**Hand-over note: customer visit, floor-scrubbing robot**

The customer is a specialist maker of cleaning machines who sells through dealers. They want a self-driving floor scrubber for shops, clinics and canteens, where the night crew is too small to wash every aisle. It lays water, scrubs and sucks the floor dry. Its cleaning head lifts for travel and can be exchanged. They plan 1,500 a year.

**Work**
- Scrubbed path at least 400 mm, at 0.7 m/s or more.
- 10 litres of clean water, and room for the same amount of dirty water. Cleaners carry both to a sink.
- Five hours on a charge at an average draw of 200 W.

**Building**
- No more than 560 x 560 mm in plan and 700 mm high.
- It must turn round in a 700 mm aisle.
- Ramps of 1 in 12, floors damp. Cover strips 5 mm high.
- With the head lifted, at least 10 mm of clearance under it.
- Indoors, 5 to 40 °C, with splashes and detergent.

**People**
- Two people lift it into a van, so at most 50 kg empty.
- A cleaner changes the head without tools, with the robot standing on its wheels.
- An emergency stop in plain reach. Assessment will be to IEC 63327.
- Dealers' fitters have hand tools and no hoist. They must reach the wearing parts of the brush drive without stripping the machine.

**Charging dock (exists, cannot change)**
- Two contacts on the robot's front centre line, 245 and 274 mm above the floor, with 12 mm heads.
- It gives 29 V and 13 A, for 25.6 V batteries. Recharge within four hours.

**Design reasoning**

**A wide brush in a body that must turn**

Path width and the 700 mm aisle pull against each other, so I place the head first. To turn on the spot, the drive axle must lie near the middle. Even in a 560 mm body that leaves about 242 mm between the wheels and the front skirt. Two 210 mm disc brushes with a front caster tucked between them need about 270 mm. A cylindrical brush in its housing, with the caster in front of it, needs about 210 mm, so I take an 80 mm roller, 440 mm long, 114 mm ahead of the axle. Both drive tyres then run on floor that the squeegees have just dried.

The skirt becomes a 503 mm rounded square. The side covers and their discs bring the width to 508 mm, and the stop button brings the height to 632 mm. Turning about the axle, the furthest cover corner sweeps about 622 mm.

**Five feet on the floor**

My aim is 40 kg empty, but the pieces add up to about 44.5 kg, so I calculate with 55 kg full, or 540 N. A 1 in 12 ramp asks 540 x 0.083 = 45 N. The lowered head weighs 53 N and drags perhaps 0.4 x 53 = 21 N more.

Two drive wheels and three casters make five contacts. With rigid wheels, a 5 mm strip under the front caster would raise the axle by 5 x 152/366 = 2 mm, and the drive would be gone. So each wheel slides on two 12 mm stainless rods, 7 mm up and 17 mm down. Four springs of 57 N plus the wheels' own 36 N put 264 N on the tyres. At a friction of 0.3 that grips with 79 N, against the 66 N needed.

The tyre's middle stands 43 mm outside the rods. With bushes at both ends of a 45 mm block, friction takes 2 x 0.15 x 43/45 = 0.29 of the load, so the block slides.

Each wheel needs 66/2 x 0.0525 = 1.7 N m. The hub motors are rated at 3 N m, more than the 2.1 N m at which the tyres slip on a damp floor. At 0.8 m/s they turn at 145 rpm. They need no gearbox, and their leads leave through the hollow shafts with a loop for the travel.

**A head that lifts, floats and comes off**

Taking the head off downward would mean tipping 45 kg, so it slides out to the right through a door in the skirt. An extruded aluminium carrier holds it by a ridge between two stainless lips. A hand-turned lever keeps it in. On the left a sprung hexagonal dog meets the roller's cup at any angle: if they don't match it is pushed back, and it springs home when the motor starts.

The carrier runs on four upright rods. An obstacle under one end of the brush pushes 228 mm from the middle. In guides 55 mm long that causes friction of 2 x 228/55 = 8.3 times the coefficient. Plain bushes at 0.15 would lock, so I use ball bushings on hard-chromed rods.

A self-locking 250 N actuator lifts the 53 N. Its 25 mm stroke covers 16 mm up and 8 mm down. Its pin sits in slots, so at work the carrier rests on the brush by its own weight and follows floor and wear. The squeegees hang on a separate sprung holder with 7 mm of float and take an estimated 14 to 19 N, which leaves 34 to 39 N on the brush.

At a friction of 0.4 the brush needs 39 x 0.4 x 0.04 = 0.62 N m. The 78 W motor gives 0.25 N m, or about 0.7 N m through a 14:42 toothed belt. The belt's cover takes 16.5 mm beside the roller's end, where a motor in line would take 94 mm.

**Ten litres out, ten litres back**

With tanks side by side, 10 kg would wander from one flank to the other as the robot works. A 100 mm offset shifts 98 x 100/246 = 40 N between the rear casters, which carry only some 50 to 65 N each when filled. So the waste tank stands on the centre line in a tower, and the clean tank wraps round it on three sides. The waste tank lifts out at the top, and the clean tank pulls off to the rear.

The blower draws through the waste tank. At an estimated 7 l/s, air rises from the squeegees through a chimney of some 280 mm² at 25 m/s and carries the water with it. A ribbed baffle props the tank's long walls against the suction. Spills under the lid run down the tower to a drain in the floor.

**Making 1,500 a year**

Shells, deck and outer covers are injection moulded in ABS, with draft and mostly straight pulls; slides form the side openings. The clean tank is a closed hollow with a deep notch. Injection would need two welded halves, so it is rotationally moulded in HDPE. The chassis is 4 mm laser-cut steel and the bulkheads are bent 2 mm sheet. Carrier and brush chamber have constant sections and are extruded. The wheel mounts and lift sliders are milled from flat bar.

**Power and stopping**

A 25.6 V, 42 Ah lithium iron phosphate battery holds 1,075 Wh. It stands between the bulkheads and leaves through a side door. One contact of the stop button drops the relay that feeds the drives. The other tells the wheel driver to brake, and the driver's logic stays powered for that.

**Building and servicing**

Assembly starts at the chassis: casters, wheels, then the carrier on its rods. Deck, bulkheads, electrics and battery follow, then shells, tanks and head. The skirt goes on near the end, from below, with eight screws. A fitter who drops it has the belt cover in front of him, with tanks and battery still in place.

**The check**

- Size, 508 x 503 x 632 mm of the 560 x 560 x 700 allowed: met. Turning, 622 mm in a 700 mm aisle: met. Both must be checked again with the bumper and the taller tank.
- Path 440 mm, speed 0.8 m/s, against 400 mm and 0.7 m/s: met. The brush stops 26 mm short of the robot's right side and 42 mm short of its left, so an edge strip stays unwashed.
- Clean water: missed in use. The tank holds about 10 litres, but the electrodes report empty with 14.5 mm on the floor, about 0.85 litre. That keeps air out of the pump. The tank must grow to about 10.85 litres; how much height that adds has to be worked out.
- Waste water: about 10 litres before the float closes, to be measured.
- Carrying to a sink: not shown yet. The waste tank has a bail and the clean tank two grips, but their screws and rivets in the soft tank walls must still be worked out for more than 10 kg each.
- Five hours: 1,075/200 = 5.4 h, to be tested. The blower alone can take 150 W, so the control board runs it throttled.
- Recharge: 42/13 = 3.2 h, or about 3.4 h with the 20 W computer running, which leaves 0.6 h of the four for the falling current near full; to be timed. Dock contacts, 12 mm heads at 245 and 274 mm on the centre line: met. Their faces lie about 11 and 17 mm behind the skirt's front, so I must ask the customer how far the dock reaches.
- Ramp: met with the head lifted, 79 N of grip against 45 N at a friction of 0.3. Scrubbing uphill leaves only 13 N for rolling drag, and at 0.2, on a detergent film, 53 N of grip won't do it; to be tested. So the driving program lifts the head on ramps, which are marked on its map, and leaves them unwashed; will the customer accept that? Even then such a film leaves only 53 - 45 = 8 N for rolling drag, which the test must cover.
- 5 mm strips: to be tested. From rest the front caster, with about 155 N on it, needs some 93 N of push, so the driving program, with the strips marked on its map too, takes them rolling. It also lifts the head for them, as the squeegee holder's feet hang only 4 mm above the floor, and this leaves a band beside each strip unwashed. Stopped against one, it backs off for a run-up. Sills of 10 mm are out.
- Clearance under the lifted head, 16 mm where 10 is asked: met.
- Mass, about 44.5 kg of the 50 allowed: met on estimate, to be weighed. Brakes, bumper and taller tank must share the 5.5 kg that are left.
- Head change without tools, standing on its wheels: met, with the bristles just touching the floor.
- Belt access: met, though two people must first set the robot, its tanks emptied, on blocks 140 mm high, since the skirt is 155 mm tall and has only 25 mm to fall.
- Emergency stop: met, on top at the front left corner.
- Heat and splashes: to be tested. With every load on in 45 °C air, a plain diode at the control board's inlet would reach an estimated 167 °C against its 150 °C limit. The board still has one, so a MOSFET switched as a diode must take its place, of 20 mΩ at most when hot. At the 5 A of its fuse it gives off 5² x 0.02 = 0.5 W, and on copper that holds it to 100 K/W it reaches 45 + 50 = 95 °C.
- Detergent: open. Carrier, brush chamber and idle hub are bare aluminium, which alkaline cleaners attack, so they need a coating proven in the customer's detergent. Alkaline cleaners can attack anodising too, so the anodised parts must be tested in it, and the ABS for stress cracks.
- IEC 63327: missed so far, and to be tested once the bumper is there. There is no contact bumper, so collision protection rests on the sensors. The skirt needs one that stops the drives on touch; its travel is still to be settled, clear of the dock. From 0.8 m/s even full grip takes 55 x 0.8²/(2 x 79) = 0.22 m to stop, and the 560 mm limit leaves only 57 mm, so the driving program also slows the robot to 0.3 m/s before it reaches anything its sensors see ahead. From that speed full grip stops it in 55 x 0.3²/(2 x 79) = 0.03 m. Down a ramp only 79 - 45 = 34 N of the grip is left for braking, so there it slows to 0.2 m/s and stops in 55 x 0.2²/(2 x 34) = 0.03 m. On a detergent film the level stop grows to 55 x 0.3²/(2 x 53) = 0.05 m, which the bumper's travel must allow for, and the one on the ramp to 55 x 0.2²/(2 x 8) = 0.14 m, which is too long. So down ramps the program must hold it to 0.1 m/s, for 55 x 0.1²/(2 x 8) = 0.03 m.

Two weak spots remain. The wheels have no holding brakes, so the robot is switched off on level floor only, and after an emergency stop on a ramp it can creep downhill. Both hub motors need spring-closed brakes with a hand release, each holding 1.5 N m without power, a quarter more than the 45/2 x 0.0525 = 1.2 N m that the ramp asks. On the move they would slow the empty robot at 2 x 1.5/0.0525/44.5 = 1.3 m/s², so the wheel driver must let them close only at standstill. Room for them must be found at the hubs, and their bite at a power cut with empty tanks has to be tested. With empty tanks the rear casters carry only about 20 N each, so I limit acceleration to 0.3 m/s², and to 0.5 when filled.

**Free wheels and a bare skirt**

The model that follows doesn't yet have the wheel brakes, the bumper, the taller clean tank, the control board's MOSFET and the coating on the bare aluminium. All five must be made before its release.

design.py (build123d, millimetres) builds the pieces and their assembly, and ends with product, the parts list, where each made piece names the folder of its shop programs. Its other words: bodies: what moves as one, the first standing still; joins: how the copies of a body hold; joints: a tree, each at 0 in the pose drawn; stops: copies that meet at the end of a range; couples: gears, screws, belts and cables; rolls: how it runs on the floor; springs: their two ends; cables: drawn only; order: each copy with the way it comes from, and how far; show: about six seconds of the product at work; along: threaded on before the wire is fixed; slings: cloth or cord fast to two bodies; carries: the load of its use; yearly: how many are made in a year; spec: the ratings, loads, sizes and flows of such a product; drives: what moves each axis; tools: tool points with their payload. Part 1 of 5:

FILE: design.py
"""Floor-scrubbing robot with a lifting carrier for slide-in cleaning modules.

+x is forward and +y the robot's left. It stands on its wheels with the wheel springs loaded, the
carrier at the height for changing modules, every door shut and the scrubbing module drawn out to the right, in line with its rail.
"""
import math
from functools import cache

from build123d import *


# ---- Skin: every tier is a rounded square about the same four corner centres
CORNER = 86.5
WALL = 3
RIM, SKIRT_TOP, SKIRT_HALF, SKIRT_WALL = 25, 180, 251.5, 3.5
DECK, DECK_HALF, PLATFORM, WEDGE = 177, 246.2, 192, 204
DECK_PAD = 174  # underside of the deck's pads on its pillars
MID_LOW, MID_TOP, MID_HALF, MID_LEAN = 200, 440, 246, 11.5
NECK, HEAD_LOW, VISOR_LOW, BAND_LOW, BAND_TOP, TOP = 444, 457, 474, 602, 607, 624
NECK_HALF, HEAD_HALF, HEAD_LEAN = 195, 197, 2
SEAM = -13
NOTCH = [(30, 20), (31, 70, 6), (158, 132, 40), (160, 20)]
COVER_FACE, DISC_AT, DISC_D = 253.5, (118, 68), 54
COVER_PIN, COVER_KNUCKLE, COVER_LUGS, COVER_MAGNET = (153.6, -241.4), 45, (45.1, 65), (37, 40)
LEFT_SCREWS = [(35.5, 238), (153, 220)]
PEDESTAL = [(-226.5, -226.5, 140), (45, -226.5, 8), (162, -70, 20), (162, 70, 20), (45, 226.5, 8), (-226.5, 226.5, 140)]
DECK_OPENING = [(-2, -125, 3), (104, -125, 5), (135, -96, 5), (135, 96, 5), (104, 125, 5), (-2, 125, 3)]
DECK_SCREWS = [(a * x, b * y) for x, y in ((236, 45), (192, 192)) for a in (-1, 1) for b in (-1, 1)]
SKIRT_SCREWS = [(a * x, b * y) for x, y in ((236, 58), (178, 204)) for a in (-1, 1) for b in (-1, 1)]  # from below, into the chassis
PLATFORM_SCREWS, PLATFORM_SEAT = [(x, s * y) for x, y in ((-205, 70), (-135, 160), (-45, 160)) for s in (-1, 1)], 187
DECK_VENTS = [s * y for s in (-1, 1) for y in range(45, 86, 10)]
ROOF_SCREWS = [(x, s * y) for x, y in ((30, 200), (148, 50)) for s in (-1, 1)]
HANDLE_X, HANDLE_Y, HANDLE_SPAN, HANDLE_FEET = -10, 237, 86, 51
LIDAR_X, LIDAR_BASE, LIDAR_SPAN = 198, 56, 35
LIDAR_EARS = [(LIDAR_X + s * LIDAR_SPAN, 0) for s in (-1, 1)]  # under the chassis
DOOR_Z, DOOR_PIVOT, DOOR_LOW, DOOR_HIGH, DOOR_HINGES = 320, 134, -107, 104, (-65, 55)
DOOR_MAGNETS = [(-141, -75), (-141, 75)]
HINGE_DEPTH, HINGE_REACH, HINGE_BASE = 17, 22, 37  # pivot under the skin, ahead of the door's edge, above its foot
ARM_SCREWS, BASE_SCREWS = (-40, -52), (11, 22)
LID_FRONT, LID_HALF, LID_HINGES, LID_MAGNETS = 60, 172, (-100, 100), [(-167.5, -80), (-167.5, 80)]
TRAY_FLOOR, PANEL_T, STOP_D = 617.5, 1, 30
EAR_X, EAR_Y, EAR_TOP = 53, 163, 598  # two screws under the lid hold the visor
SCREEN_X, SCREEN_SIZE, STOP_AT = 118, (98, 150), (138, 113)
SONAR_Z, SONAR_X, SONAR_SIZE = 495, -55, (54, 28)
GRILLE_X, GRILLE_Z = -62, (573, 581, 589)
SIM_Z, SIM_SIZE, CAMERA_Z, DEPTH_Z, POD_Z = 565, (80, 50), 574, 417, 394
CONTACT_Z, FLOOR_LOOK = (245, 274), 25  # the pod's sensor looks down at the floor 0.8 m ahead
LATCH_TURN, LATCH_WIDTH, LATCH_LOW, GRIP_LOW, LATCH_PIN, LATCH_RIVETS = 113, 78, 365, 395, 97, [(74, -22), (74, 0), (74, 22)]
GRIP_TOP = MID_TOP + 1
FILLER_X, LEVEL_X, LEVEL_Y = -177, -200, (-26, 26)
SEAL_HOLE, SEAL_HIGH, POST_HEAD = 9.5, 18, 3  # the clean tank's two electrodes are bare only above their seals, 4 mm over the outlet's bore
OUTLET_X, OUTLET_Z, TUNNEL_TOP, WATER_SOCKET_X = -190, 204, 217, -163  # the tank's spigot lies in a tunnel and plugs in as the tank slides home
VENT_Y, VENT_SIZE = [s * y for s in (-1, 1) for y in range(18, 82, 7)], (4, 8)
BAND_Z, BAND_SCREWS = 452, [(0, -56), (0, 56), (90, -6), (-90, 6)]  # on the neck: turn of the side, place across it

# ---- Chassis and running gear
CHASSIS, CHASSIS_T = 130, 4
FLOOR = CHASSIS + CHASSIS_T
AXLE_X, TYRE_D, TYRE_W, TYRE_Y, TREADS = -18, 105, 46, 153, 28
AXLE_Z = TYRE_D / 2
MOUNT_Y, MOUNT_SIZE, WHEEL_RODS = 133, (84, 28, 45), (-30, 30)  # the axle cap passes between the droop washers with 2 mm on each side
CAP_SIZE, CAP_SCREWS, CAP_THREAD, AXLE_SLOT = (38, 28, 15), [(x, y) for x in (-12.5, 12.5) for y in (-7, 7)], 12, (15.2, 5.5)
ROD_D, ROD_THREAD, BALL_BUSH, BUSH_SEAT = 9.96, 12, (19, 10, 55), 19.03  # each lift rod, 9.99 when chromed, runs in a ball bushing LM10LUU
WHEEL_ROD_D, WHEEL_BUSH_D, BUSH_LENGTH = 11.94, 14, 20  # each wheel rod runs in two 12 mm bushes
BLOCK_HIGH, BLOCK_SEAT, BLOCK_THREAD = 20, 11.9, 14  # the wheel rods are pressed into a block on the chassis
DROOP, BUMP = 17, 7
MOUNT_LOW = AXLE_Z + 0.5
MOUNT_TOP = MOUNT_LOW + MOUNT_SIZE[2]
SPRING_D, SPRING_WIRE, SHIM_T = 18, 1.7, 1  # the shims under the springs set the wheels' load, by 9 N a millimetre
SPRING_LOW = MOUNT_TOP + SHIM_T
CASTERS = [(196, 0, 40), (-170, 123, -8), (-170, -123, 114)]  # x, y, swivel angle
CASTER_D, CASTER_TRAIL, CASTER_TOP = 70, 14, 98  # the front one sweeps a radius of 49 between carrier and skirt
BRACKET_SCREWS = [(x, y) for x in (-20, 20) for y in (-48, 48)]
POSTS = [(-228, 0, 90), (-112, 213, 0), (-112, -213, 0), (217, 128, 90), (217, -128, 90)]  # x, y, turn
POST_LOW, POST_SCREWS = 30, (-20, 20)
HANDLE_BOLTS = [(x, s * 194) for s in (-1, 1) for x in (HANDLE_X - 18, HANDLE_X + 18)]
PUMP_AT, VALVE_AT, HOSE_GUIDE_Y = (-68, -52), (-24, -24), -76
LOOM_HOLES, WATER_HOLES = [(34, -75), (34, 75)], [(-75, 22)]

# ---- Carrier, lift and roller drive
# Lift 0 is the height for changing modules, where the robot parks. At work the actuator lets the carrier down until it lies on its brush with
# its own 53 N, and the pin is free in its slot: the carrier then follows the floor and the brush's wear. The sprung squeegee takes 14 to 19 N of that.
RAISE, SINK, FLOAT_SLOT, OVERRUN = 16, 8, 14, 1  # the limit switch opens an overrun short of the chassis
CARRIER_X, CARRIER_Y, CARRIER_TOP = (39, 144), (-234, 222), 109
RAIL_X, RAIL_Z, RAIL_SCREW, RAIL_SCREWS = 102, 97, 12, (-205, -163, -112, -4, 101, 153, 172, 185, 198)
JETS = range(-200, 200, 55)
FEED_Y, FEED_TOP, PLATE_T = -26, 112.6, 4
END_SCREWS = [(43.5, 76), (116, 103), (140, 86)]
ROLLER_AT, ROLLER_D, ROLLER_Y = (96, 40), 80, (-228, 212)
MOTOR_AT, TEETH = (50, 120), (14, 42)  # 3 mm pitch
BELT_Z, PULLEY_Z, PULLEY_SEAT = (3, 12), (2, 13), 10  # an HTD 3M belt, 9 mm wide
GUIDE_X, GUIDE_Y, GUIDE_RODS, FOOT_Z = 163, 135, (-31, 31), 44
FOOT_SCREWS = [(x, y) for x in (-10.5, 10.5) for y in (-20.5, 20.5)]
SLIDER_LOW, SLIDER_SCREWS, SLIDER_GRIP = 63, [(-12, 84), (12, 84)], 23
SLIDER_SIZE = (32, 90, CHASSIS - OVERRUN - RAISE - SLIDER_LOW)
STOP_T = SLIDER_LOW - SINK - FOOT_Z - 5
ROD_FLATS = (9, 5)  # for a spanner: across, long
LIFT_X, LIFT_EYES, CLEVIS_SCREWS = 119, (134, 262), [(116, -24), (116, 24)]
LIFT_PIN, SLOT_WIDTH = (5.14, 28), 5.5
HOSE_Z, HOSE_X, DUCT_SCREWS = 56, -110, [(-40, 76), (40, 76)]
RISER_AT, ELBOW, ELBOW_TURN, ARM_LENGTH = (HOSE_X, -106), (-25, 0), 30, 42
HOSE_BORE, SPIGOT_D, SPIGOT_BORE, SPIGOT_LENGTH = 22, 23.6, 19.6, 14  # the hose is stretched onto its spigots

# ---- Scrubbing module, drawn where it sits in the carrier
MODULE_Y, TRAVEL = (-230, 214), 610
COVER_T, ROLLER_SEAT = 8, (22, 7)  # 608 bearing
KNOB_AT, CATCH_GAP, CATCH_T, CATCH_OPEN = (96, 70), 4.8, 2.5, 125
MODULE_SCREWS = [(77, 84.5), (137.5, 16), (102, 90)]
BLADE_Z, BLADE_SCREWS, BAR_SCREWS = 14, (-190, -70, 54, 174), (-17, 17)
BLADE_LENGTH, BLADE_T, BLADE_NOTCH, BLADE_NOTCHES = 440, 2, (5, 5), range(-198, 199, 44)
NOZZLE_X, NOZZLE_WALL, NOZZLE_RIB, NOZZLE_SCREWS = (45, 55.6), 1.2, 1.5, [(-27, 54), (27, 54)]
MODULE_MIDDLE = sum(MODULE_Y) / 2
# Both squeegees hang on one holder, which floats on two sprung pins and rises into the module as the brush wears
HOLDER_X, HOLDER_Z, HOLDER_WALL, HOLDER_FOOT, BLADE_FLOAT = (42.2, 54.3), (10, 18), 2, 4, 7
WALL_LOW = HOLDER_Z[1] + BLADE_FLOAT  # the chamber's rear wall ends here, and stops the holder
PIN_X, PIN_SPAN, PIN_D, PIN_LENGTH, PIN_SEAT, PIN_BORE = 49.7, 392, 4, 47, 3.94, 4.6
PIN_AXES = [(PIN_X, MODULE_MIDDLE + s * PIN_SPAN / 2) for s in (-1, 1)]
GUIDE_HIGH, GUIDE_LAND, GUIDE_SCREWS = 31, 3, [(10.5, -9), (10.5, 9)]
CLIP_LOW, CLIP_T, CLIP_GROOVE = WALL_LOW + GUIDE_LAND, 0.6, 3.2  # DIN 6799
CHIMNEY_SIZE, CHIMNEY_BORE, CHIMNEY_TOP = (9, 48), (6.4, 45), 32

# ---- Frame, tower and tanks
REAR_X, FRONT_X, SHEET = 0, 102, 2
BULKHEAD_FEET = [(13, -95), (13, 95), (115, -80), (115, 80)]
BATTERY_AT, BATTERY_SIZE = (52, 10, 228), (92, 300, 165)
SHELF_SCREWS = [(-80, 215), (80, 215)]
SOCKET_AT, SOCKET_SCREWS, SWITCH_AT, KEEPER_Y, PAD_Z = (-153, 264), [(0, -16), (0, 16)], (-122, 412), -156, 365
SOCKET_BODY, FUSE_WINDOW = (11, 21), (36, 54)
BOARD_AT, BOARD_SIZE = (0, 362), (140, 100)
BOARD_HOLES = [(x, y) for x in (-65, 0, 65) for y in (-45, 45)]
PLUGS = {"supply": (-56, -24), "stop": (-50, 42), "drive relay": (-56, -6), "charge relay": (-56, 10), "pump": (-46, -42), "valve": (-30, -42), "level": (-14, -42), "cliff": (18, -42),
         "lift": (46, -42), "wheels": (58, -18), "roller": (58, 6), "computer": (44, 42), "blower": (-30, 42), "light": (-14, 42), "probe": (16, 42), "battery": (-56, 27), "fan": (28, 42)}
WHEEL_DRIVER_AT, ROLLER_DRIVER_AT, RELAYS, FUSES_AT = (108, 282), (106, 382), [(-72, 258), (-108, 258)], (-104, 350)
LIFT_BRACKET_SCREWS = [(0, 284), (0, 302)]
TOWER = [(-152, -134, 40), (-3, -134, 12), (-3, 134, 12), (-152, 134, 40)]
TOWER_TOP, TOWER_DRAFT, SPIGOT_LOW = 558, 0.6, 168
WELL, WELL_TOP, WELL_WALL = [(-168, -148.5, 40), (70, -148.5, 6), (70, 148.5, 6), (-168, 148.5, 40)], 613, 2.5  # the tower widens to a funnel under the whole of the top's opening
GUTTER_X, GUTTER_WIDTH, GUTTER_TOP = (60, 87), 25, 566
DRAIN_AT, DRAIN_HOSE, DRAIN_BORE, DRAIN_HOLE = (-80, 44), (20, 16, 60), 8, 22
TOWER_SCREWS = [(-120, 90), (-40, 90), (-40, -90), (-130, -60)]
WASTE_LOW, WASTE_STEP, WASTE_TOP, WASTE_WALL = 198, 520, 580, 3
BAIL_AT, BAIL_REACH, BAIL_T, PROBES = (-70, 570), 83, 6, [(70, 545), (88, 545)]
BAIL_WIDTH, BAIL_REST, BAIL_CHEEK, AIR_BOX_REAR = 20, 26, (-111, -103), -108  # the bail lies tilted up, behind a finger recess in the cover
WASTE_GROOVES = (385, 455)
FLOAT_AT, BLOWER_X, BLOWER_EARS = (-75, 22), 36, [(x, s * y) for x, y in ((36, 48), (66, 34)) for s in (-1, 1)]
BLOWER_LOW, NOSE_TOP, NOSE_D = 459, 554, 28
SLEEVE_D, SLEEVE_LIP, PLUG_LOW = 33.8, 571, 565  # the waste cover's spigot seals in the sleeve's lip from 4 mm too high to 4 too low
SLEEVE_TOP, SLEEVE_THROAT, LIP_ROOT, LIP_T = 576, 24, 574, 1.3
FAN_AT, FAN_SIZE, FAN_HIGH, FAN_PITCH = (48, 88), 60, 25, 50
OUTLETS_X, OUTLETS_Y, OUTLET_SIZE = (-102, -92, -82, -58, -48, -38, -28, -18), 159, (6, 42)
EXHAUST_X, EXHAUST_Z, EXHAUST_AT, PLENUM_X, PLENUM_Y = 18, 527, (-174, -55), -158, 85
FILTER_SCREWS = [(x, y) for x in (-95, -25) for y in (-105, 105)]
SHELL_SCREWS = [(x, s * y) for x, y in ((40, 184), (184, 70)) for s in (-1, 1)]
HEAD_SCREWS = [(x, s * y) for x, y in ((-185, 93), (-15, 186), (80, 186), (186, 20)) for s in (-1, 1)]
HEAD_PILLARS = [(x, y) for x in (-70, 40) for y in (-155, 155)]
NECK_SCREWS, FRAME_SCREWS = [(13, -110), (13, 110)], [(115, -132), (115, 132)]
COMPUTER_SCREWS, DEPTH_SCREWS, CAMERA_SCREWS = [(115, -62), (115, 62)], [(160, -25), (160, 25)], [(178, -30), (178, 30)]
NECK_HOLES, NECK_HOLE_D = [(145, -85), (145, 85)], 26
HEAD_GATE, TOP_GATE = (-182, 115), (75, -85)

X, Y, Z = Vector(1, 0, 0), Vector(0, 1, 0), Vector(0, 0, 1)
CUT, KEEP = Mode.SUBTRACT, Mode.INTERSECT
PITCH = {3: 0.5, 4: 0.7, 5: 0.8, 6: 1, 8: 1.25, 10: 1.5}
CLINCH = {3: 4.2, 4: 5.4, 5: 6.4}  # holes for self-clinching nuts and stand-offs


# ---------------------------------------------------------------- sketches and features
def tan(degrees):
    return math.tan(math.radians(degrees))


def polar(radius, degrees, about=(0, 0)):
    return (about[0] + radius * math.cos(math.radians(degrees)), about[1] + radius * math.sin(math.radians(degrees)))


def winding(corners):
    return math.copysign(1, sum(a[0] * b[1] - b[0] * a[1] for a, b in zip(corners, [*corners[1:], corners[0]])))


def outline(corners):
    """A sketch from corners (u, v) or (u, v, radius)."""
    corners = list(corners)[:: int(winding(corners))]
    points, runs = [Vector(c[0], c[1]) for c in corners], []
    for k, corner in enumerate(corners):
        here, radius = points[k], corner[2] if len(corner) > 2 else 0
        back, on = (points[k - 1] - here).normalized(), (points[(k + 1) % len(points)] - here).normalized()
        half = math.acos(max(-1, min(1, back.dot(on)))) / 2
        leg = radius / math.tan(half)
        runs.append([here + back * leg, here + (back + on).normalized() * (radius / math.sin(half) - radius), here + on * leg] if radius else [here])
    edges = []
    for run, following in zip(runs, [*runs[1:], runs[0]]):
        if len(run) == 3:
            edges.append(Edge.make_three_point_arc(*run))
        if (run[-1] - following[0]).length > 1e-6:
            edges.append(Edge.make_line(run[-1], following[0]))
    return Face(Wire(edges))


def inset(corners, by):
    """The same corners moved inward, radii following."""
    way, out = winding(corners), []
    for k, c in enumerate(corners):
        a, b = Vector(*c[:2]) - Vector(*corners[k - 1][:2]), Vector(*corners[(k + 1) % len(corners)][:2]) - Vector(*c[:2])
        m, n = (Z.cross(e).normalized() * way for e in (a, b))
        p = Vector(*c[:2]) + (m + n) * (by / (1 + m.dot(n)))
        out.append((p.X, p.Y, max(c[2] - by * way * math.copysign(1, a.cross(b).Z), 0.5)) if len(c) > 2 and c[2] else (p.X, p.Y))
    return out


def rect(u0, u1, v0, v1, radius=0):
    return [(u0, v0, radius), (u1, v0, radius), (u1, v1, radius), (u0, v1, radius)]


def centred(u, v, width, height, radius=0):
    return rect(u - width / 2, u + width / 2, v - height / 2, v + height / 2, radius)


def both_sides(half):
    """Corners mirrored about v = 0."""
    return [*half, *((c[0], -c[1], *c[2:]) for c in half[::-1])]


def circle(u, v, d):
    return Face(Wire.make_circle(d / 2, Plane((u, v, 0))))


def hexagon(flats):
    return [polar(flats / math.sqrt(3), 60 * k) for k in range(6)]


def band(line, thickness, radius=None):
    """The section of sheet that is bent along this mid-line, with that inside radius."""
    points, sides = [Vector(*p) for p in line], ([], [])
    ways = [(b - a).normalized() for a, b in zip(points, points[1:])]
    for k, p in enumerate(points):
        a, b = ways[max(k - 1, 0)], ways[min(k, len(ways) - 1)]
        for side, s in zip(sides, (1, -1)):
            q, turn = p + Z.cross(a + b) * (s * thickness / 2 / (1 + a.dot(b))), a.cross(b).Z * s
            side.append((q.X, q.Y, ((radius or thickness) + thickness * (turn < 0)) * (abs(turn) > 1e-6)))
    return [*sides[0], *sides[1][::-1]]


def prism(axis, sketch, start, end, draft=0):
    """The sketch (x, y along z; x, z along y; y, z along x) from start to end, narrowing by the draft."""
    face = sketch if isinstance(sketch, Face) else outline(sketch)
    plane, way = {"z": (Plane.XY, 1), "y": (Plane.XZ, -1), "x": (Plane.YZ, 1)}[axis]
    length = way * (end - start)
    solid = Solid.extrude_taper(face, Z * abs(length), draft) if draft else Solid.extrude(face, Z * abs(length))
    return (solid if length > 0 else solid.mirror(Plane.XY)).moved(plane.offset(way * start).location)


def pad(axis, sketch, start, end, draft=0, mode=Mode.ADD):
    add(prism(axis, sketch, start, end, draft), mode=mode)


def pocket(axis, sketch, start, end, draft=0):
    pad(axis, sketch, start, end, draft, CUT)


def bosses(axis, spots, d, start, end, draft=0):
    add([prism(axis, circle(*spot, d), start, end, draft) for spot in spots])


def holes(axis, spots, d, start, end, draft=0):
    add([prism(axis, circle(*spot, d), start, end, draft) for spot in spots], mode=CUT)


def blind_threads(axis, spots, d, start, end):
    """Tapped from start to end, the core hole running three pitches further."""
    holes(axis, spots, d - PITCH[d], start, end + math.copysign(3 * PITCH[d], end - start))
    holes(axis, spots, d, start, end)


def lead_ins(axis, spots, d, mouth, way):
    """A chamfer of 0.5 at the mouth of each hole that runs that way."""
    holes(axis, spots, d + 1, mouth, mouth + way, 45)


def turned(profile, mode=Mode.ADD):
    """Revolves corners (radius, z) about z."""
    revolve(Plane.XZ * outline(profile), Axis.Z, mode=mode)


def on(point, up=Z, across=None):
    return Plane(origin=point, z_dir=up, x_dir=across).location


def tier(profile):
    """A rounded square with the side profile (half width, z[, radius]), bottom to top."""
    low, high = profile[0][1], profile[-1][1]
    face = Plane.XZ * outline([(0, low), *((p[0] - CORNER, *p[1:]) for p in profile), (0, high)])
    quarter = [Solid.revolve(face, 90, Axis.Z), Solid.extrude(face, -Y * 2 * CORNER)]
    parts = [s.moved(Rot(0, 0, 90 * k) * Pos(CORNER, CORNER, 0)) for k in range(4) for s in quarter]
    return prism("z", centred(0, 0, 2 * CORNER, 2 * CORNER), low, high).fuse(*parts).clean().solid()


def square(half):
    return centred(0, 0, 2 * half, 2 * half, half - CORNER)


def skirt_half(z):
    return SKIRT_HALF - (z - RIM) * tan(1)


def mid_half(z):
    return MID_HALF - (z - MID_LOW) * tan(MID_LEAN)


def head_half(z):
    return HEAD_HALF + (z - HEAD_LOW) * tan(HEAD_LEAN)


@cache
def skin(half, low, high, under=0):
    return tier([(half(low) - under, low), (half(high) - under, high)])


def ahead(x):
    return prism("x", rect(-400, 400, -400, 700), x, 400)


def behind(x):
    return prism("x", rect(-400, 400, -400, 700), -400, x)


def tower_at(z, grow=0):
    return inset(TOWER, (TOWER_TOP - z) * tan(TOWER_DRAFT) - grow)


DOOR = Location((DOOR_PIVOT, -mid_half(DOOR_Z), DOOR_Z), (-MID_LEAN, 0, 0)) * Pos(0, HINGE_DEPTH, 0)
LID = Location((LID_FRONT + HINGE_REACH, 0, TOP - HINGE_DEPTH), (-90, 0, 0))
LATCHES = [Location((-CORNER, s * CORNER, 0), (0, 0, s * LATCH_TURN)) for s in (-1, 1)]
BELT_RUN = math.dist(ROLLER_AT, MOTOR_AT)
BELT = on((ROLLER_AT[0], CARRIER_Y[1] + PLATE_T, ROLLER_AT[1]), Y, (MOTOR_AT[0] - ROLLER_AT[0], 0, MOTOR_AT[1] - ROLLER_AT[1]))
BELT_EARS = [(35, -28.5), (35, 28.5)]
BOSS_SCREWS = [polar(16, 120 * k) for k in range(3)]
MOTOR_SCREWS = [polar(12.5, 120 * k, (BELT_RUN, 0)) for k in range(3)]
MID_WALL = WALL / math.cos(math.radians(MID_LEAN))


def front_face(z):
    """On the middle shell's front: x across, y up the slope, z outward."""
    return on((mid_half(z), 0, z), (1, 0, tan(MID_LEAN)), Y)


def neck_face(turn, u):
    """The same on the neck, at the height of its screws."""
    return Rot(0, 0, turn) * on((NECK_HALF - (HEAD_LOW - BAND_Z) * tan(1), u, BAND_Z), (1, 0, -tan(1)), Y)


def head_face(turn, u, z, under=0):
    """On a side of the head (turn 0 is the front): x across, y up, z outward."""
    return Rot(0, 0, turn) * on((head_half(z) - under, u, z), (1, 0, -tan(HEAD_LEAN)), Y)


# ---------------------------------------------------------------- chassis and running gear
def about(centres, spots):
    """The spots round each of the centres (x, y[, turn])."""
    return [tuple((Location((c[0], c[1], 0), (0, 0, c[2] if len(c) > 2 else 0)) * Pos(*s)).position)[:2] for c in centres for s in spots]


CASTER_AXES = [c[:2] for c in CASTERS]
MOUNTS = [(AXLE_X, s * MOUNT_Y) for s in (-1, 1)]
GUIDES = [(GUIDE_X, s * GUIDE_Y) for s in (-1, 1)]
WHEEL_ROD_AXES = about(MOUNTS, [(x, 0) for x in WHEEL_RODS])
LIFT_ROD_AXES = about(GUIDES, [(0, y) for y in GUIDE_RODS])
POST_BOLTS = about(POSTS, [(x, 0) for x in POST_SCREWS])
PUMP_SCREWS = about([PUMP_AT], [(0, -46), (0, 46)])
VALVE_SCREWS = about([VALVE_AT], [(-17, 0), (17, 0)])
HOSE_GUIDE_SCREWS = about([(HOSE_X, HOSE_GUIDE_Y)], [(0, -7), (0, 7)])
HANDLE_SCREWS = about([(HANDLE_X, s * HANDLE_Y) for s in (-1, 1)], [(-HANDLE_FEET, 0), (HANDLE_FEET, 0)])


def make_chassis():
    edge = both_sides([(-243, 62, 20), (-208, 150, 20), (-201, 193, 8), (-182, 212, 8), (-144, 226, 10), (-82, 226, 5), (-82, 206, 5), (160, 206, 10), (182, 212, 8), (201, 193, 8),
                       (228, 156, 6), (243, 70, 30)])
    with BuildPart() as part:
        pad("z", edge, CHASSIS, FLOOR)
        for window in (rect(23, 88, 92, 220, 5), rect(92, 142, -38, 42, 5), centred(HOSE_X, -120, 40, 56, 19)):  # roller motor with its lead, lift, hose
            pocket("z", window, CHASSIS, FLOOR)
        pocket("z", centred(LIDAR_X, 0, LIDAR_BASE + 2, LIDAR_BASE + 2, 7), CHASSIS, FLOOR)  # the lidar comes out downward, once the front caster's bracket is off
        for spots, d in ((CASTER_AXES[1:], 28), ([DRAIN_AT], DRAIN_HOLE), (LOOM_HOLES, 22), (WATER_HOLES, 12), ([p[:2] for p in POSTS], 8), (WHEEL_ROD_AXES, 12.2), (LIFT_ROD_AXES, 6.6),
                         (about(MOUNTS, CAP_SCREWS), 5.5), (POST_BOLTS, 4.5), (HANDLE_BOLTS, CLINCH[5]), (BULKHEAD_FEET + MOUNTS + about(CASTER_AXES, BRACKET_SCREWS), 4),
                         (DECK_SCREWS + SKIRT_SCREWS + PLATFORM_SCREWS + TOWER_SCREWS + LIDAR_EARS + PUMP_SCREWS + VALVE_SCREWS + HOSE_GUIDE_SCREWS, 4)):
            holes("z", spots, d, CHASSIS, FLOOR)
    return part.part


def make_caster_bracket():
    high = CHASSIS - CASTER_TOP - 1.5
    with BuildPart() as part:
        pad("x", band([(-56, high), (-34.5, high), (-34.5, 1.5), (34.5, 1.5), (34.5, high), (56, high)], 3), -28, 28)
        holes("z", [(0, 0)], 10.5, 0, 3)
        holes("z", BRACKET_SCREWS, 4.5, high - 2, high + 2)
    return part.part


def make_caster_stem():
    with BuildPart() as part:
        turned([(0, -6), (21, -6), (21, -1, 2), (14, 0), (5, 0), (5, 14), (4, 15), (0, 15)])  # M10 stem on the upper race
    return part.part


def make_caster_fork():
    axle = CASTER_D / 2 - CASTER_TOP
    with BuildPart() as part:
        pad("y", [(-23, -6.2), (23, -6.2), (CASTER_TRAIL + 11, axle - 11, 10), (CASTER_TRAIL - 9, axle - 11, 10)], -21, 21)
        pocket("x", rect(-18.5, 18.5, -100, -13, 4), -40, 40)
        pad("z", circle(0, 0, 45), -12, -6.2)
        holes("y", [(CASTER_TRAIL, axle)], 8, -22, 22)
    return part.part


def make_caster_axle():
    with BuildPart() as part:
        pad("z", circle(0, 0, 8), -21, 29)
        pad("z", hexagon(13), -26, -21)
        pad("z", hexagon(13), 21, 27)
    return part.part


def make_caster_hub():
    with BuildPart() as part:  # with its two thread guards
        turned(both_sides([(4.05, 18.3), (8, 18.3), (8, 17.2), (23, 17.2, 1.5), (23, 13), (24, 13)]))
    return part.part


def make_caster_wheel():
    r = CASTER_D / 2
    with BuildPart() as part:
        turned(both_sides([(24, 16), (r - 4.5, 16, 5), (r, 4, 20)]))
    return part.part


def make_hub_stator():  # windings and bearings are inside the bought motor
    with BuildPart() as part:
        turned([(3.2, -34), (7.5, -34), (7.5, 8), (38, 8), (38, 38), (7.5, 38), (7.5, 50), (0, 50), (0, 0), (3.2, 0)])  # the lead leaves through the shaft
        for s in (-1, 1):
            pocket("z", centred(0, 8 * s, 16, 4), -34, -5)
    return part.part


HUB_SCREWS = [polar(43, 60 * k + 20) for k in range(6)]


def make_hub_rotor():
    with BuildPart() as part:
        turned([(7.55, -4), (30, -4, 4), (36, 0), (47, 0), (47, TYRE_W), (38, TYRE_W), (36, 57, 10), (9, 59), (8, 61), (0, 61), (0, 50.2), (7.55, 50.2), (7.55, 38.5),
                (38.5, 38.5), (38.5, 7.5), (7.55, 7.5)])
        holes("z", HUB_SCREWS, 3, 0, 8)
        holes("z", HUB_SCREWS, 3, TYRE_W, TYRE_W - 8)
    return part.part


def make_tyre():
    r, root = TYRE_D / 2, TYRE_D / 2 - 1.2
    with BuildPart() as part:
        turned(rect(root - 1, r, 0.8, TYRE_W - 0.8))
        for hand in (-1, 1):  # diamond tread
            groove = prism("x", centred(0, 0, 1.2, 60), 40, 56).moved(Location((0, 0, TYRE_W / 2), (25 * hand, 0, 0)))
            add([groove.moved(Rot(0, 0, 360 / TREADS * (k + 0.3))) for k in range(TREADS)], mode=CUT)
        turned(rect(47, root, 0, TYRE_W))
    return part.part


def make_wheel_mount():
    length, width, height = MOUNT_SIZE
    with BuildPart() as part:
        pad("z", centred(0, 0, length, width), 0, height)
        pocket("z", centred(0, 0, AXLE_SLOT[0], width), 0, AXLE_SLOT[1])  # takes the flats of the motor's shaft
        holes("z", [(x, 0) for x in WHEEL_RODS], WHEEL_BUSH_D, 0, height)
        for mouth, way in ((0, 1), (height, -1)):
            lead_ins("z", [(x, 0) for x in WHEEL_RODS], WHEEL_BUSH_D, mouth, way)
        blind_threads("z", CAP_SCREWS, 5, 0, CAP_THREAD)
    return part.part


def make_axle_cap():
    with BuildPart() as part:
        pad("z", centred(0, 0, *CAP_SIZE[:2]), -CAP_SIZE[2], 0)
        pocket("z", centred(0, 0, AXLE_SLOT[0], CAP_SIZE[1]), 0, -AXLE_SLOT[1])
        holes("z", CAP_SCREWS, 5.5, -CAP_SIZE[2], 0)
    return part.part


def make_rod_block():  # both seats are reamed in one set-up, at the pitch of the wheel mount's
    rods = [(x, 0) for x in WHEEL_RODS]
    with BuildPart() as part:
        pad("z", centred(0, 0, *MOUNT_SIZE[:2]), 0, BLOCK_HIGH)
        holes("z", rods, BLOCK_SEAT, 0, BLOCK_HIGH)
        lead_ins("z", rods, BLOCK_SEAT, 0, 1)
        holes("z", [(0, 0)], 5.5, 0, BLOCK_HIGH)  # clears the buffer's stud
        blind_threads("z", CAP_SCREWS, 5, 0, BLOCK_THREAD)
    return part.part


def guide_rod(d, length):
    with BuildPart() as part:
        pad("z", circle(0, 0, d), 0, length)
        chamfer(part.edges().filter_by(GeomType.CIRCLE), 0.5)
        blind_threads("z", [(0, 0)], 6, 0, ROD_THREAD)
    return part.part


def make_wheel_rod():
    return guide_rod(WHEEL_ROD_D, FLOOR + BLOCK_HIGH - MOUNT_LOW + DROOP)


def make_lift_rod():  # tightened with the carrier run up, whose bushings then set it in line
    length = CHASSIS - FOOT_Z - 5
    with BuildPart() as part:
        add(guide_rod(ROD_D, length))
        blind_threads("z", [(0, 0)], 6, length, length - ROD_THREAD)
        for s in (-1, 1):
            pocket("z", centred(0, s * (ROD_FLATS[0] / 2 + 1), ROD_D, 2), 0, ROD_FLATS[1])
    return part.part


def tube(outside, bore, length, edge=0):
    with BuildPart() as part:
        turned(rect(bore / 2, outside / 2, 0, length, edge))
    return part.part


def make_wheel_spring():
    return tube(SPRING_D, SPRING_D - 2 * SPRING_WIRE, CHASSIS - SPRING_LOW)


def make_buffer():
    with BuildPart() as part:
        turned([(0, 6), (2, 6), (2, 0), (7.5, 0), (7.5, MOUNT_TOP + BUMP - CHASSIS, 2), (0, MOUNT_TOP + BUMP - CHASSIS)])
    return part.part


POST_SECTION = centred(0, 0, 50, 20, 1.5)
POST_HOLLOW = [(x * s, y * s, 0.6) for s in (1, -1) for x, y in ((23, -8), (23, -3.6), (16.4, -3.6), (16.4, 3.6), (23, 3.6), (23, 8))]


def make_sensor_post():
    length = CHASSIS - POST_LOW
    with BuildPart() as part:
        pad("z", POST_SECTION, 0, length)
        pocket("z", POST_HOLLOW, 0, length)
        blind_threads("z", [(x, 0) for x in POST_SCREWS], 4, length, length - 10)
    return part.part


def make_cliff_sensor():
    with BuildPart() as part:
        pad("z", POST_SECTION, -2, 0)
        pad("z", centred(0, 0, 32.6, 15.8, 1), 0, 14)
        holes("z", [(-6, 0), (6, 0)], 6, -2, -1)  # sender and receiver
    return part.part


def make_hose_guide():
    with BuildPart() as part:
        pad("y", band([(-19, -70), (-19, -1), (19, -1), (19, -70)], SHEET), -14, 14)
        holes("z", [(0, y - HOSE_GUIDE_Y) for _, y in HOSE_GUIDE_SCREWS], 4.5, -SHEET, 0)
    return part.part


def make_handle_bracket():
    high = DECK - FLOOR
    with BuildPart() as part:
        pad("x", band([(178, 1.5), (204.5, 1.5), (204.5, high - 1.5), (226, high - 1.5)], 3), -32, 32)
        pad("z", rect(-HANDLE_FEET - 9, HANDLE_FEET + 9, 222, 244.5, 3), high - 3, high)
        holes("z", [(x - HANDLE_X, y) for x, y in HANDLE_BOLTS[2:]], 5.5, 0, 3)
        holes("z", [(x, HANDLE_Y) for x in (-HANDLE_FEET, HANDLE_FEET)], CLINCH[5], high - 3, high)
    return part.part


# ---------------------------------------------------------------- carrier and lift
CARRIER_SECTION = [(39, 42), (39, 84, 4), (76, 109, 4), (97.5, 109), (97.5, FEED_TOP, 1), (106.5, FEED_TOP, 1), (106.5, 109), (134, 109, 3), (144, 99, 3), (144, 42), (141, 42), (141, 60, 1), (139.5, 62), (141, 64, 1), (141, 72, 2), (136, 77, 2),
                   (136, 100, 2), (130, 106, 2), (120, 106, 1), (120, 97), (110.4, 97), (110.4, 100), (111.2, 100), (111.2, 106.6), (92.8, 106.6), (92.8, 100), (93.6, 100),
                   (93.6, 97), (84, 97), (84, 106, 1), (77, 106, 2), (66, 98.5, 1), (66, 94, 1), (63, 94, 1), (63, 96.5, 0.5), (48, 86.3, 2), (48, 75, 2), (42, 70.5, 1), (42, 42)]
PORT, PORT_SEAL, CARRIER_PORT = rect(-16, 16, 47, 62, 4), rect(-22, 22, 42, 67, 4), rect(-22.5, 22.5, 36, 67.5, 4)


def make_carrier():
    with BuildPart() as part:
        pad("y", CARRIER_SECTION, *CARRIER_Y)
        pocket("x", CARRIER_PORT, 38, 43)  # suction port
        blind_threads("z", [(RAIL_X + s * RAIL_SCREW, y) for s in (-1, 1) for y in RAIL_SCREWS], 3, RAIL_Z, RAIL_Z + 7)
        blind_threads("y", END_SCREWS, 4, CARRIER_Y[1], CARRIER_Y[1] - 10)
        blind_threads("y", END_SCREWS[:1], 4, CARRIER_Y[0], CARRIER_Y[0] + 10)  # for the turn catch
        holes("z", CLEVIS_SCREWS, 4, RAIL_Z, CARRIER_TOP)
        holes("z", [(RAIL_X, FEED_Y)], 5, 106, FEED_TOP)
        holes("x", DUCT_SCREWS, 4, 39, 49)
        holes("x", [(g + y, z) for _, g in GUIDES for y, z in SLIDER_SCREWS], 4, 135, 144)
    return part.part


def make_rail_lip():
    start, end = CARRIER_Y[0] + 0.5, CARRIER_Y[1] - 0.5
    side = [(3, start, 1), (6.25, start + 14, 10), (6.25, end, 3)]  # flared at the mouth
    with BuildPart() as part:
        pad("z", [*side, *((-x, y, r) for x, y, r in side[::-1])], -2, 0)
        holes("z", [(0, y) for y in RAIL_SCREWS], 3.4, -2, 0)
    return part.part


SPRAY_SECTION = rect(-9, 9, 0, 6.4, 0.5)


def make_spray_bar():
    with BuildPart() as part:
        pad("y", SPRAY_SECTION, *CARRIER_Y)
        holes("y", [(0, 3.2)], 3.3, *CARRIER_Y)
        for end, way in zip(CARRIER_Y, (1, -1)):
            holes("y", [(0, 3.2)], 4, end, end + 10 * way)
        holes("z", [(0, y) for y in JETS], 1.2, 0, 3.2)
        holes("z", [(0, FEED_Y)], 3, 6.4, 3.2)
    return part.part


def make_feed_barb():
    with BuildPart() as part:
        turned([(0.9, -7.6), (1.45, -7.6), (1.45, -6), (2.5, -6), (2.5, 0), (2, 3), (2, 8), (2.4, 8), (1.9, 12), (0.9, 12)])
        pad("z", hexagon(7), 0, 3)
        holes("z", [(0, 0)], 1.8, -8, 12)
    return part.part


def make_end_plate():
    y = CARRIER_Y[1]
    with BuildPart() as part:
        pad("y", [(37.5, 42), (72, 42), (72, 16, 24), (120, 16, 24), (120, 42), (146, 42), (146, 99, 3), (136, 109, 3), (86, 109, 5), (68, 144, 18), (26, 144, 23), (26, 104, 15), (37.5, 86, 5)], y, y + PLATE_T)
        holes("y", END_SCREWS, 4.5, y, y + PLATE_T)
        for spots, d in (([(0, 0)], 22.2), ([(BELT_RUN, 0)], 17.2), (BOSS_SCREWS, 3.4), (MOTOR_SCREWS, 4.2), (BELT_EARS, 3)):  # the motor shifts 0.6 either way to tension the belt
            add([prism("z", circle(*spot, d), -PLATE_T, 0).moved(BELT) for spot in spots], mode=CUT)
    return part.part


BOSS_NOSE, BOSS_SPIGOT = [(11.5, -20), (12, -19.5), (12, -8), (20, -8), (20, -4)], [(10.5, 0), (11, -0.5), (11, -4)]
BOSS_SEAT = 15.99 / 2  # 688 bearings, pressed in
BOSS_SEATS = [(8.3, -20), (BOSS_SEAT, -19.7), (BOSS_SEAT, -15), (7, -15), (7, -5), (BOSS_SEAT, -5), (BOSS_SEAT, -0.3), (8.3, 0)]
DOG_TIP, DOG_COLLAR, DOG_LENGTH, DOG_TRAVEL, DOG_SQUARE = -49, -23, 11, 8, 7
DOG_NOSE = [(4, DOG_TIP), (4.5, DOG_TIP + 0.5), (4.5, DOG_COLLAR), (8.5, DOG_COLLAR)]
DOG_SHANK = [(3.5, 9.8), (4.003, 9.3), (4.003, -20), (5.2, -20), (5.2, -21), (8.5, -21)]  # 8 k5
DOG_CONE, DOG_BORE, DOG_SPRING = [(5.5, 0), (8.5, 3)], DOG_SQUARE + 0.1, DOG_COLLAR - DOG_TIP - DOG_LENGTH
DOG_FLATS, PULLEY_FLAT, DOG_THREAD = 14, (3.3, 2), 9


def make_bearing_boss():
    with BuildPart() as part:
        turned([*BOSS_NOSE, *BOSS_SPIGOT[::-1], *BOSS_SEATS[::-1]])
        holes("z", BOSS_SCREWS, 3, -8, -4)
    return part.part


def make_dog_shaft():
    end = DOG_SHANK[0][1]
    with BuildPart() as part:
        turned([(0, DOG_TIP), *DOG_NOSE, *DOG_SHANK[::-1], (0, end)])
        pad("z", hexagon(DOG_FLATS), DOG_TIP, end, mode=KEEP)
        pocket("z", circle(0, 0, 12).cut(outline(centred(0, 0, DOG_SQUARE, DOG_SQUARE))).face(), DOG_TIP, DOG_TIP + DOG_LENGTH + DOG_TRAVEL)  # the dog slides on this square
        pocket("z", rect(PULLEY_FLAT[0], 5, -5, 5), PULLEY_FLAT[1], end)
        blind_threads("z", [(0, 0)], 4, end, end - DOG_THREAD)
        blind_threads("z", [(0, 0)], 4, DOG_TIP, DOG_TIP + DOG_THREAD)
    return part.part


def make_dog():  # a cup that meets it out of turn pushes it back 7 mm; it springs in when the motor starts
    with BuildPart() as part:
        turned([(0, 0), *DOG_CONE, (DOG_CONE[-1][0], DOG_LENGTH), (0, DOG_LENGTH)])
        pad("z", hexagon(DOG_FLATS), 0, DOG_LENGTH, mode=KEEP)
        pocket("z", centred(0, 0, DOG_BORE, DOG_BORE), 0, DOG_LENGTH)
    return part.part


def make_dog_spring():
    return tube(11.6, 10, DOG_SPRING)


def pitch_radius(teeth):
    return teeth * 3 / math.tau


def pulley(teeth, bore, flat, flanged):  # the small pulley's flanges guide the belt; the large one takes its screw in a recess
    r, (low, high) = pitch_radius(teeth) - 0.4, PULLEY_Z
    rim = [(r + 2, low), (r + 2, low + 0.7), (r, low + 0.7), (r, high - 0.7), (r + 2, high - 0.7), (r + 2, high)] if flanged else [(r, low), (r, high)]
    with BuildPart() as part:
        turned([(0, 0), (bore / 2 + 1.2, 0), (bore / 2 + 1.2, low), *rim, (0, high)])
        add(prism("z", circle(0, 0, bore), 0, high) - prism("z", rect(flat, 9, -9, 9), low, high), mode=CUT)
        if not flanged:
            holes("z", [(0, 0)], 12, PULLEY_SEAT, high)
    return part.part


def belt_loop(a, b):
    """Round the roller's axis at radius a and the motor's at radius b."""
    turn = math.degrees(math.acos((a - b) / BELT_RUN))
    p, q, far = polar(a, turn), polar(b, turn, (BELT_RUN, 0)), (BELT_RUN + b, 0)
    return Face(Wire([Edge.make_three_point_arc(p, (-a, 0), (p[0], -p[1])), Edge.make_line((p[0], -p[1]), (q[0], -q[1])),
                      Edge.make_three_point_arc((q[0], -q[1]), far, q), Edge.make_line(q, p)]))


def make_belt():
    inside = [pitch_radius(n) - 0.4 for n in TEETH[::-1]]
    with BuildPart() as part:
        pad("z", belt_loop(*(r + 1.3 for r in inside)), *BELT_Z)
        pocket("z", belt_loop(*inside), *BELT_Z)
    return part.part


BELT_CASE, BELT_CASE_DEPTH = (24.5, 22.5), 16.5  # radii at the roller and at the motor


def make_belt_cover():
    with BuildPart() as part:
        pad("z", belt_loop(*BELT_CASE), 0, BELT_CASE_DEPTH, 1)
        for x, y in BELT_EARS:
            pad("z", centred(x, y * 0.92, 10, 13, 3), 0, 2)
        pocket("z", belt_loop(*(r - 2 for r in BELT_CASE)), 0, BELT_CASE_DEPTH - 2, 1)
        holes("z", BELT_EARS, 3.4, 0, 2)
    return part.part


def make_roller_motor():
    with BuildPart() as part:
        turned([(0, -94), (19, -94), (21, -92), (21, -4), (8, -4), (8, -2), (2.55, -2), (2.55, -84), (0, -84)])
        holes("z", [(x - BELT_RUN, y) for x, y in MOTOR_SCREWS], 3, -4, -10)
    return part.part

def make_roller_motor_shaft():
    with BuildPart() as part:
        pad("z", circle(0, 0, 5), -83.8, PULLEY_Z[1])
        pocket("z", rect(2, 5, -5, 5), *PULLEY_Z)
    return part.part


def make_lift_slider():
    back, (deep, long, high) = CARRIER_X[1] - GUIDE_X, SLIDER_SIZE
    spots = [(y, z - SLIDER_LOW) for y, z in SLIDER_SCREWS]
    with BuildPart() as part:
        pad("z", rect(back, back + deep, -long / 2, long / 2), 0, high)
        holes("z", [(0, y) for y in GUIDE_RODS], BUSH_SEAT, 0, high)
        for mouth, way in ((0, 1), (high, -1)):
            lead_ins("z", [(0, y) for y in GUIDE_RODS], BUSH_SEAT, mouth, way)
        holes("x", spots, 4.5, back, back + deep)
        holes("x", spots, 8, back + SLIDER_GRIP, back + deep)
    return part.part


def make_guide_foot():
    with BuildPart() as part:
        pad("z", centred(0, 0, 32, 76, 2), 0, 5)
        holes("z", [(0, y) for y in GUIDE_RODS], 6.6, 0, 5)
        holes("z", FOOT_SCREWS, 4.5, 0, 5)
    return part.part


def make_stop_block():
    with BuildPart() as part:
        pad("z", centred(0, 0, 30, 50, 2), 0, STOP_T)
        holes("z", [(0, y) for y in GUIDE_RODS], BALL_BUSH[0] + 1.4, 0, STOP_T)  # clears the ends of the ball bushings
        holes("z", FOOT_SCREWS, 4, 0, STOP_T)
    return part.part


def make_lift_clevis():  # the carrier hangs on the actuator's pin by the upper ends of two slots
    eye, r = LIFT_EYES[0] - CARRIER_TOP, LIFT_PIN[0] / 2
    with BuildPart() as part:
        pad("y", band([(-11, eye + 8), (-11, 1), (10, 1), (10, eye + 8)], SHEET), -32, 32)
        holes("z", [(x - LIFT_X, y) for x, y in CLEVIS_SCREWS], 4.5, 0, SHEET)
        pocket("x", rect(-SLOT_WIDTH / 2, SLOT_WIDTH / 2, eye - FLOAT_SLOT - r, eye + r, r), -13, 13)
    return part.part


def make_actuator():
    top = LIFT_EYES[1]
    with BuildPart() as part:
        turned([(6.05, 166), (10, 166), (10, 222), (6.05, 222)])
        pad("z", rect(-13, 13, -13, 40, 6), 222, top - 10)
        pad("z", circle(0, 26, 25), 176, 222)
        pad("y", rect(-6, 6, top - 16, top + 6, 5), -8.8, 8.8)
        holes("y", [(0, top)], 5.1, -9, 9)
    return part.part


def make_actuator_rod():
    eye = LIFT_EYES[0]
    with BuildPart() as part:
        pad("z", circle(0, 0, 12), eye, 205)
        pad("x", circle(0, eye, 14), -9.8, 8.8)
        holes("x", [(0, eye)], 5.1, -10, 10)
    return part.part


def make_actuator_bracket():
    eye, reach = LIFT_EYES[1], LIFT_X - FRONT_X - SHEET
    with BuildPart() as part:
        pad("z", band([(reach + 9, -10), (1, -10), (1, 10), (reach + 9, 10)], SHEET), eye - 8, 310)
        holes("y", [(reach, eye)], 5.2, -12, 12)
        holes("x", LIFT_BRACKET_SCREWS, 4.5, 0, SHEET)
    return part.part


DUCT_BOX, DUCT_NECK, DUCT_WALL = centred(0, HOSE_Z, 104, 28, 4), centred(0, HOSE_Z, 28.5, 26, 3), 2.2
ARM = on((*ELBOW, HOSE_Z), (*polar(1, 180 + ELBOW_TURN), 0), (*polar(1, ELBOW_TURN - 90), 0))
ARM_SECTION = centred(0, 0, 28.1, 25.6, 2.8)


def past_elbow():
    """All behind the mitre at which duct and arm are welded."""
    way = 180 + ELBOW_TURN / 2
    return prism("z", [polar(80, way - 90, ELBOW), polar(200, way, ELBOW), polar(80, way + 90, ELBOW)], 0, 2 * HOSE_Z)


DUCT_FACE, SEAL_FACE = CARRIER_X[0] - 2.5, CARRIER_X[0] + 0.7


def make_duct_mouth():  # welded onto the duct
    with BuildPart() as part:
        pad("x", DUCT_BOX, DUCT_FACE, CARRIER_X[0])
        pad("x", rect(-48, 48, 66, 82, 3), DUCT_FACE, CARRIER_X[0])
        pad("x", PORT_SEAL, CARRIER_X[0], SEAL_FACE)
        add(prism("x", inset(DUCT_BOX, DUCT_WALL + 0.2), DUCT_FACE, DUCT_FACE - 1.5) - prism("x", inset(DUCT_BOX, DUCT_WALL + 1.6), DUCT_FACE, DUCT_FACE - 1.5))  # tongue
        pocket("x", PORT, DUCT_FACE, SEAL_FACE)
        holes("x", DUCT_SCREWS, 4.5, DUCT_FACE, CARRIER_X[0])
    return part.part


def make_duct_seal():  # skinned foam, framed by the carrier's port and squeezed by 30% by the ramp on the module's nose
    with BuildPart() as part:
        pad("z", PORT_SEAL, 0, 4)
        pocket("z", PORT, 0, 4)
    return part.part


def duct_room():
    return prism("x", inset(DUCT_BOX, DUCT_WALL), DUCT_FACE, 3 + DUCT_WALL, 1) + prism("x", inset(DUCT_NECK, DUCT_WALL), 6, ELBOW[0] - 5, 0.5) - past_elbow()


def make_duct():
    with BuildPart() as part:
        pad("x", DUCT_BOX, DUCT_FACE, 3, 1)
        pad("x", DUCT_NECK, 4, ELBOW[0] - 5, 0.5)
        add(past_elbow(), mode=CUT)
        add(duct_room(), mode=CUT)
    return part.part


def arm_room():
    return prism("z", inset(ARM_SECTION, DUCT_WALL), -5, ARM_LENGTH - DUCT_WALL, 0.5) + prism("z", circle(0, 0, SPIGOT_BORE), ARM_LENGTH - 3, ARM_LENGTH + SPIGOT_LENGTH, 0.5)


def make_duct_arm():  # moulded apart and welded on, so that both cores draw straight
    with BuildPart() as part:
        pad("z", ARM_SECTION, -5, ARM_LENGTH, 0.5)
        pad("z", circle(0, 0, SPIGOT_D), ARM_LENGTH, ARM_LENGTH + SPIGOT_LENGTH, 0.5)
        add(past_elbow().moved(ARM.inverse()), mode=KEEP)
        add(arm_room(), mode=CUT)
    return part.part


def hose_runs(here, runs):
    """A hose's lengths from this place on, each straight (length, None, 0) or bent (radius, axis, angle), and the places of its ribs."""
    lengths, ribs = [], []
    for size, axis, angle in runs:
        mouth = Face(Wire.make_circle(HOSE_BORE / 2 + 1.5), [Wire.make_circle(HOSE_BORE / 2)]).moved(here)
        way = Plane(here).z_dir
        if angle:
            pivot, length = Pos(here.position + axis.cross(way) * size), size * math.radians(angle)
            step = lambda s: pivot * Location((0, 0, 0), axis, angle * s / length) * pivot.inverse() * here
            lengths.append(Solid.revolve(mouth, angle, Axis(pivot.position, axis)))
        else:
            length, step = size, lambda s: Pos(way * s) * here
            lengths.append(Solid.extrude(mouth, way * size))
        count = round(length / 6) * (len(lengths) < len(runs))  # the last length is a plain cuff
        ribs += [step(length * (k + 0.5) / count) for k in range(count)]
        here = step(length)
    return lengths, ribs


def make_hose():
    """Corrugated hose: rearward from the duct's arm, to the right, then up behind the wheel."""
    here, turn, run_out = ARM * Pos(0, 0, ARM_LENGTH + 1), math.radians(ELBOW_TURN), 88
    slant = (here.position.X - HOSE_X - 30 * (1 - math.sin(turn))) / math.cos(turn)
    level = run_out + here.position.Y - slant * math.sin(turn) - 30 * math.cos(turn)
    bend = (-RISER_AT[1] - run_out) / (math.sqrt(2) - 1)
    rise = PLATFORM - 8 - HOSE_Z - bend * (1 + math.sqrt(2))
    lengths, ribs = hose_runs(here, [(slant, None, 0), (30, Z, 90 - ELBOW_TURN), (level, None, 0), (bend, -X, 135), (bend, X, 45), (rise, None, 0)])
    root = HOSE_BORE / 2 + 0.7
    rib = Solid.revolve(Plane.XZ * outline([(root, -1.4), (root + 3.5, -0.8), (root + 3.5, 0.8), (root, 1.4)]), 360, Axis.Z)
    with BuildPart() as part:
        add(lengths)
        add([rib.moved(place) for place in ribs])
    return part.part


def make_turn_catch():  # hangs in front of the module's cover
    with BuildPart() as part:
        pad("z", rect(-5.5, 5.5, -26, 5.5, 5), 0, CATCH_T)
        holes("z", [(0, 0)], 5.3, 0, CATCH_T)
    return part.part


# ---------------------------------------------------------------- scrubbing module
CHAMBER_OUTSIDE = [(42.5, 10), (42.5, 68, 2), (74, 88, 6), (96.7, 92, 1), (96.7, 97.1), (94, 97.1), (94, 99.6), (110, 99.6), (110, 97.1), (107.3, 97.1), (107.3, 92, 1),
                   (114, 88, 6), (140.5, 64, 22), (140.5, 10)]
ROOF_SLOPE = (Vector(*CHAMBER_OUTSIDE[2][:2]) - Vector(*CHAMBER_OUTSIDE[1][:2])).get_angle(X)
ROOF_GROOVES = about([(*polar(run, ROOF_SLOPE, CHAMBER_OUTSIDE[1]), ROOF_SLOPE) for run in (14, 26)], [(-1.5, 0), (0, -0.6), (1.5, 0)])
CHAMBER_SECTION = [(42.5, WALL_LOW), CHAMBER_OUTSIDE[1], *ROOF_GROOVES, *CHAMBER_OUTSIDE[2:], (134.5, 10), (134.5, 21, 1), (138, 25, 1), (138, 62.9, 19.5),
                   (112.6, 85.8, 4), (106, 85.5), (98, 85.5), (90, 88.3, 3), (84, 87.3, 1), (81, 80.8, 2), (67.4, 80.8, 2), (45, 66.6, 1), (45, WALL_LOW)]
MODULE_END = [(42.5, 10), (42.5, 68, 2), (74, 88, 6), (96.7, 92), (96.7, 94.4), (107.3, 94.4), (107.3, 92), (114, 88, 6), (140.5, 64, 22), (140.5, 10)]
MODULE_BACK, PORT_CHAMFER, SINK_HEAD = CHAMBER_SECTION[0][0], 0.8, 6.72
END_T, END_NOSE = 3, CARRIER_Y[1] - MODULE_Y[1]
END_RAMPS = [(rect(42.5, 46.5, 40, 66), rect(45.4, 46.4, 43, 63)), (rect(136.5, 140.5, 36, 54), rect(136.6, 137.6, 39, 51)),  # root and tip: rear wall, front wall,
             (rect(94, 110, 97.1, 99.6), rect(97, 107, 98, 98.8)), (rect(96.7, 107.3, 94.4, 97.1), rect(99.6, 104.4, 96.6, 98.2))]  # the ridge's head and its neck
GUIDE_Z = WALL_LOW + GUIDE_HIGH / 2
GUIDE_SPOTS = [(y + math.copysign(u, y), GUIDE_Z + v) for _, y in PIN_AXES for u, v in GUIDE_SCREWS]


def make_chamber():
    with BuildPart() as part:
        pad("y", CHAMBER_SECTION, *MODULE_Y)
        pocket("x", PORT, MODULE_BACK, NOZZLE_X[0])
        pocket("x", inset(PORT, -PORT_CHAMFER), MODULE_BACK, MODULE_BACK + 1, 45)  # spares the duct's seal
        holes("z", [(RAIL_X, y) for y in JETS], 4, 84, 100)  # water falls through the ridge onto the roller
        for end, way in zip(MODULE_Y, (1, -1)):
            blind_threads("y", MODULE_SCREWS, 3, end, end + 8 * way)
        holes("x", GUIDE_SPOTS + NOZZLE_SCREWS, 3.4, MODULE_BACK, NOZZLE_X[0])
        holes("x", GUIDE_SPOTS + NOZZLE_SCREWS, SINK_HEAD, MODULE_BACK, MODULE_BACK + 2, 45)
    return part.part


def make_nozzle():  # bedded in sealant on the chamber's rear wall, it takes the holder's chimney with 0.3 mm of play and leads on to the port
    (rear, front), low, side = NOZZLE_X, WALL_LOW + 2, CHIMNEY_SIZE[1] / 2 + 0.25 + NOZZLE_RIB / 2
    inside, rib = front - NOZZLE_WALL, [(side, low + 0.2), (side, CHIMNEY_TOP + BLADE_FLOAT + 1), (17.5, 47), (17.5, 63.5)]
    with BuildPart() as part:
        pad("x", rect(-32, 32, low, 64.7, 3), inside, front)
        pad("x", band([*rib, *((-y, z) for y, z in rib[::-1])], NOZZLE_RIB, 1), inside, rear, 0.6)
        bosses("x", NOZZLE_SCREWS, 7.4, inside, rear, 0.6)
        holes("x", NOZZLE_SCREWS, 3, rear, front)
    return part.part


HOLDER_PLAN = rect(*HOLDER_X, MODULE_Y[0] + 1, MODULE_Y[1] - 1)


def holder_room():
    (low, high), bore = HOLDER_Z, centred(PIN_X, 0, *CHIMNEY_BORE, 0.6)
    return prism("z", inset(HOLDER_PLAN, HOLDER_WALL), low, high - HOLDER_WALL, 0.5) + prism("z", bore, low, CHIMNEY_TOP, 0.5)
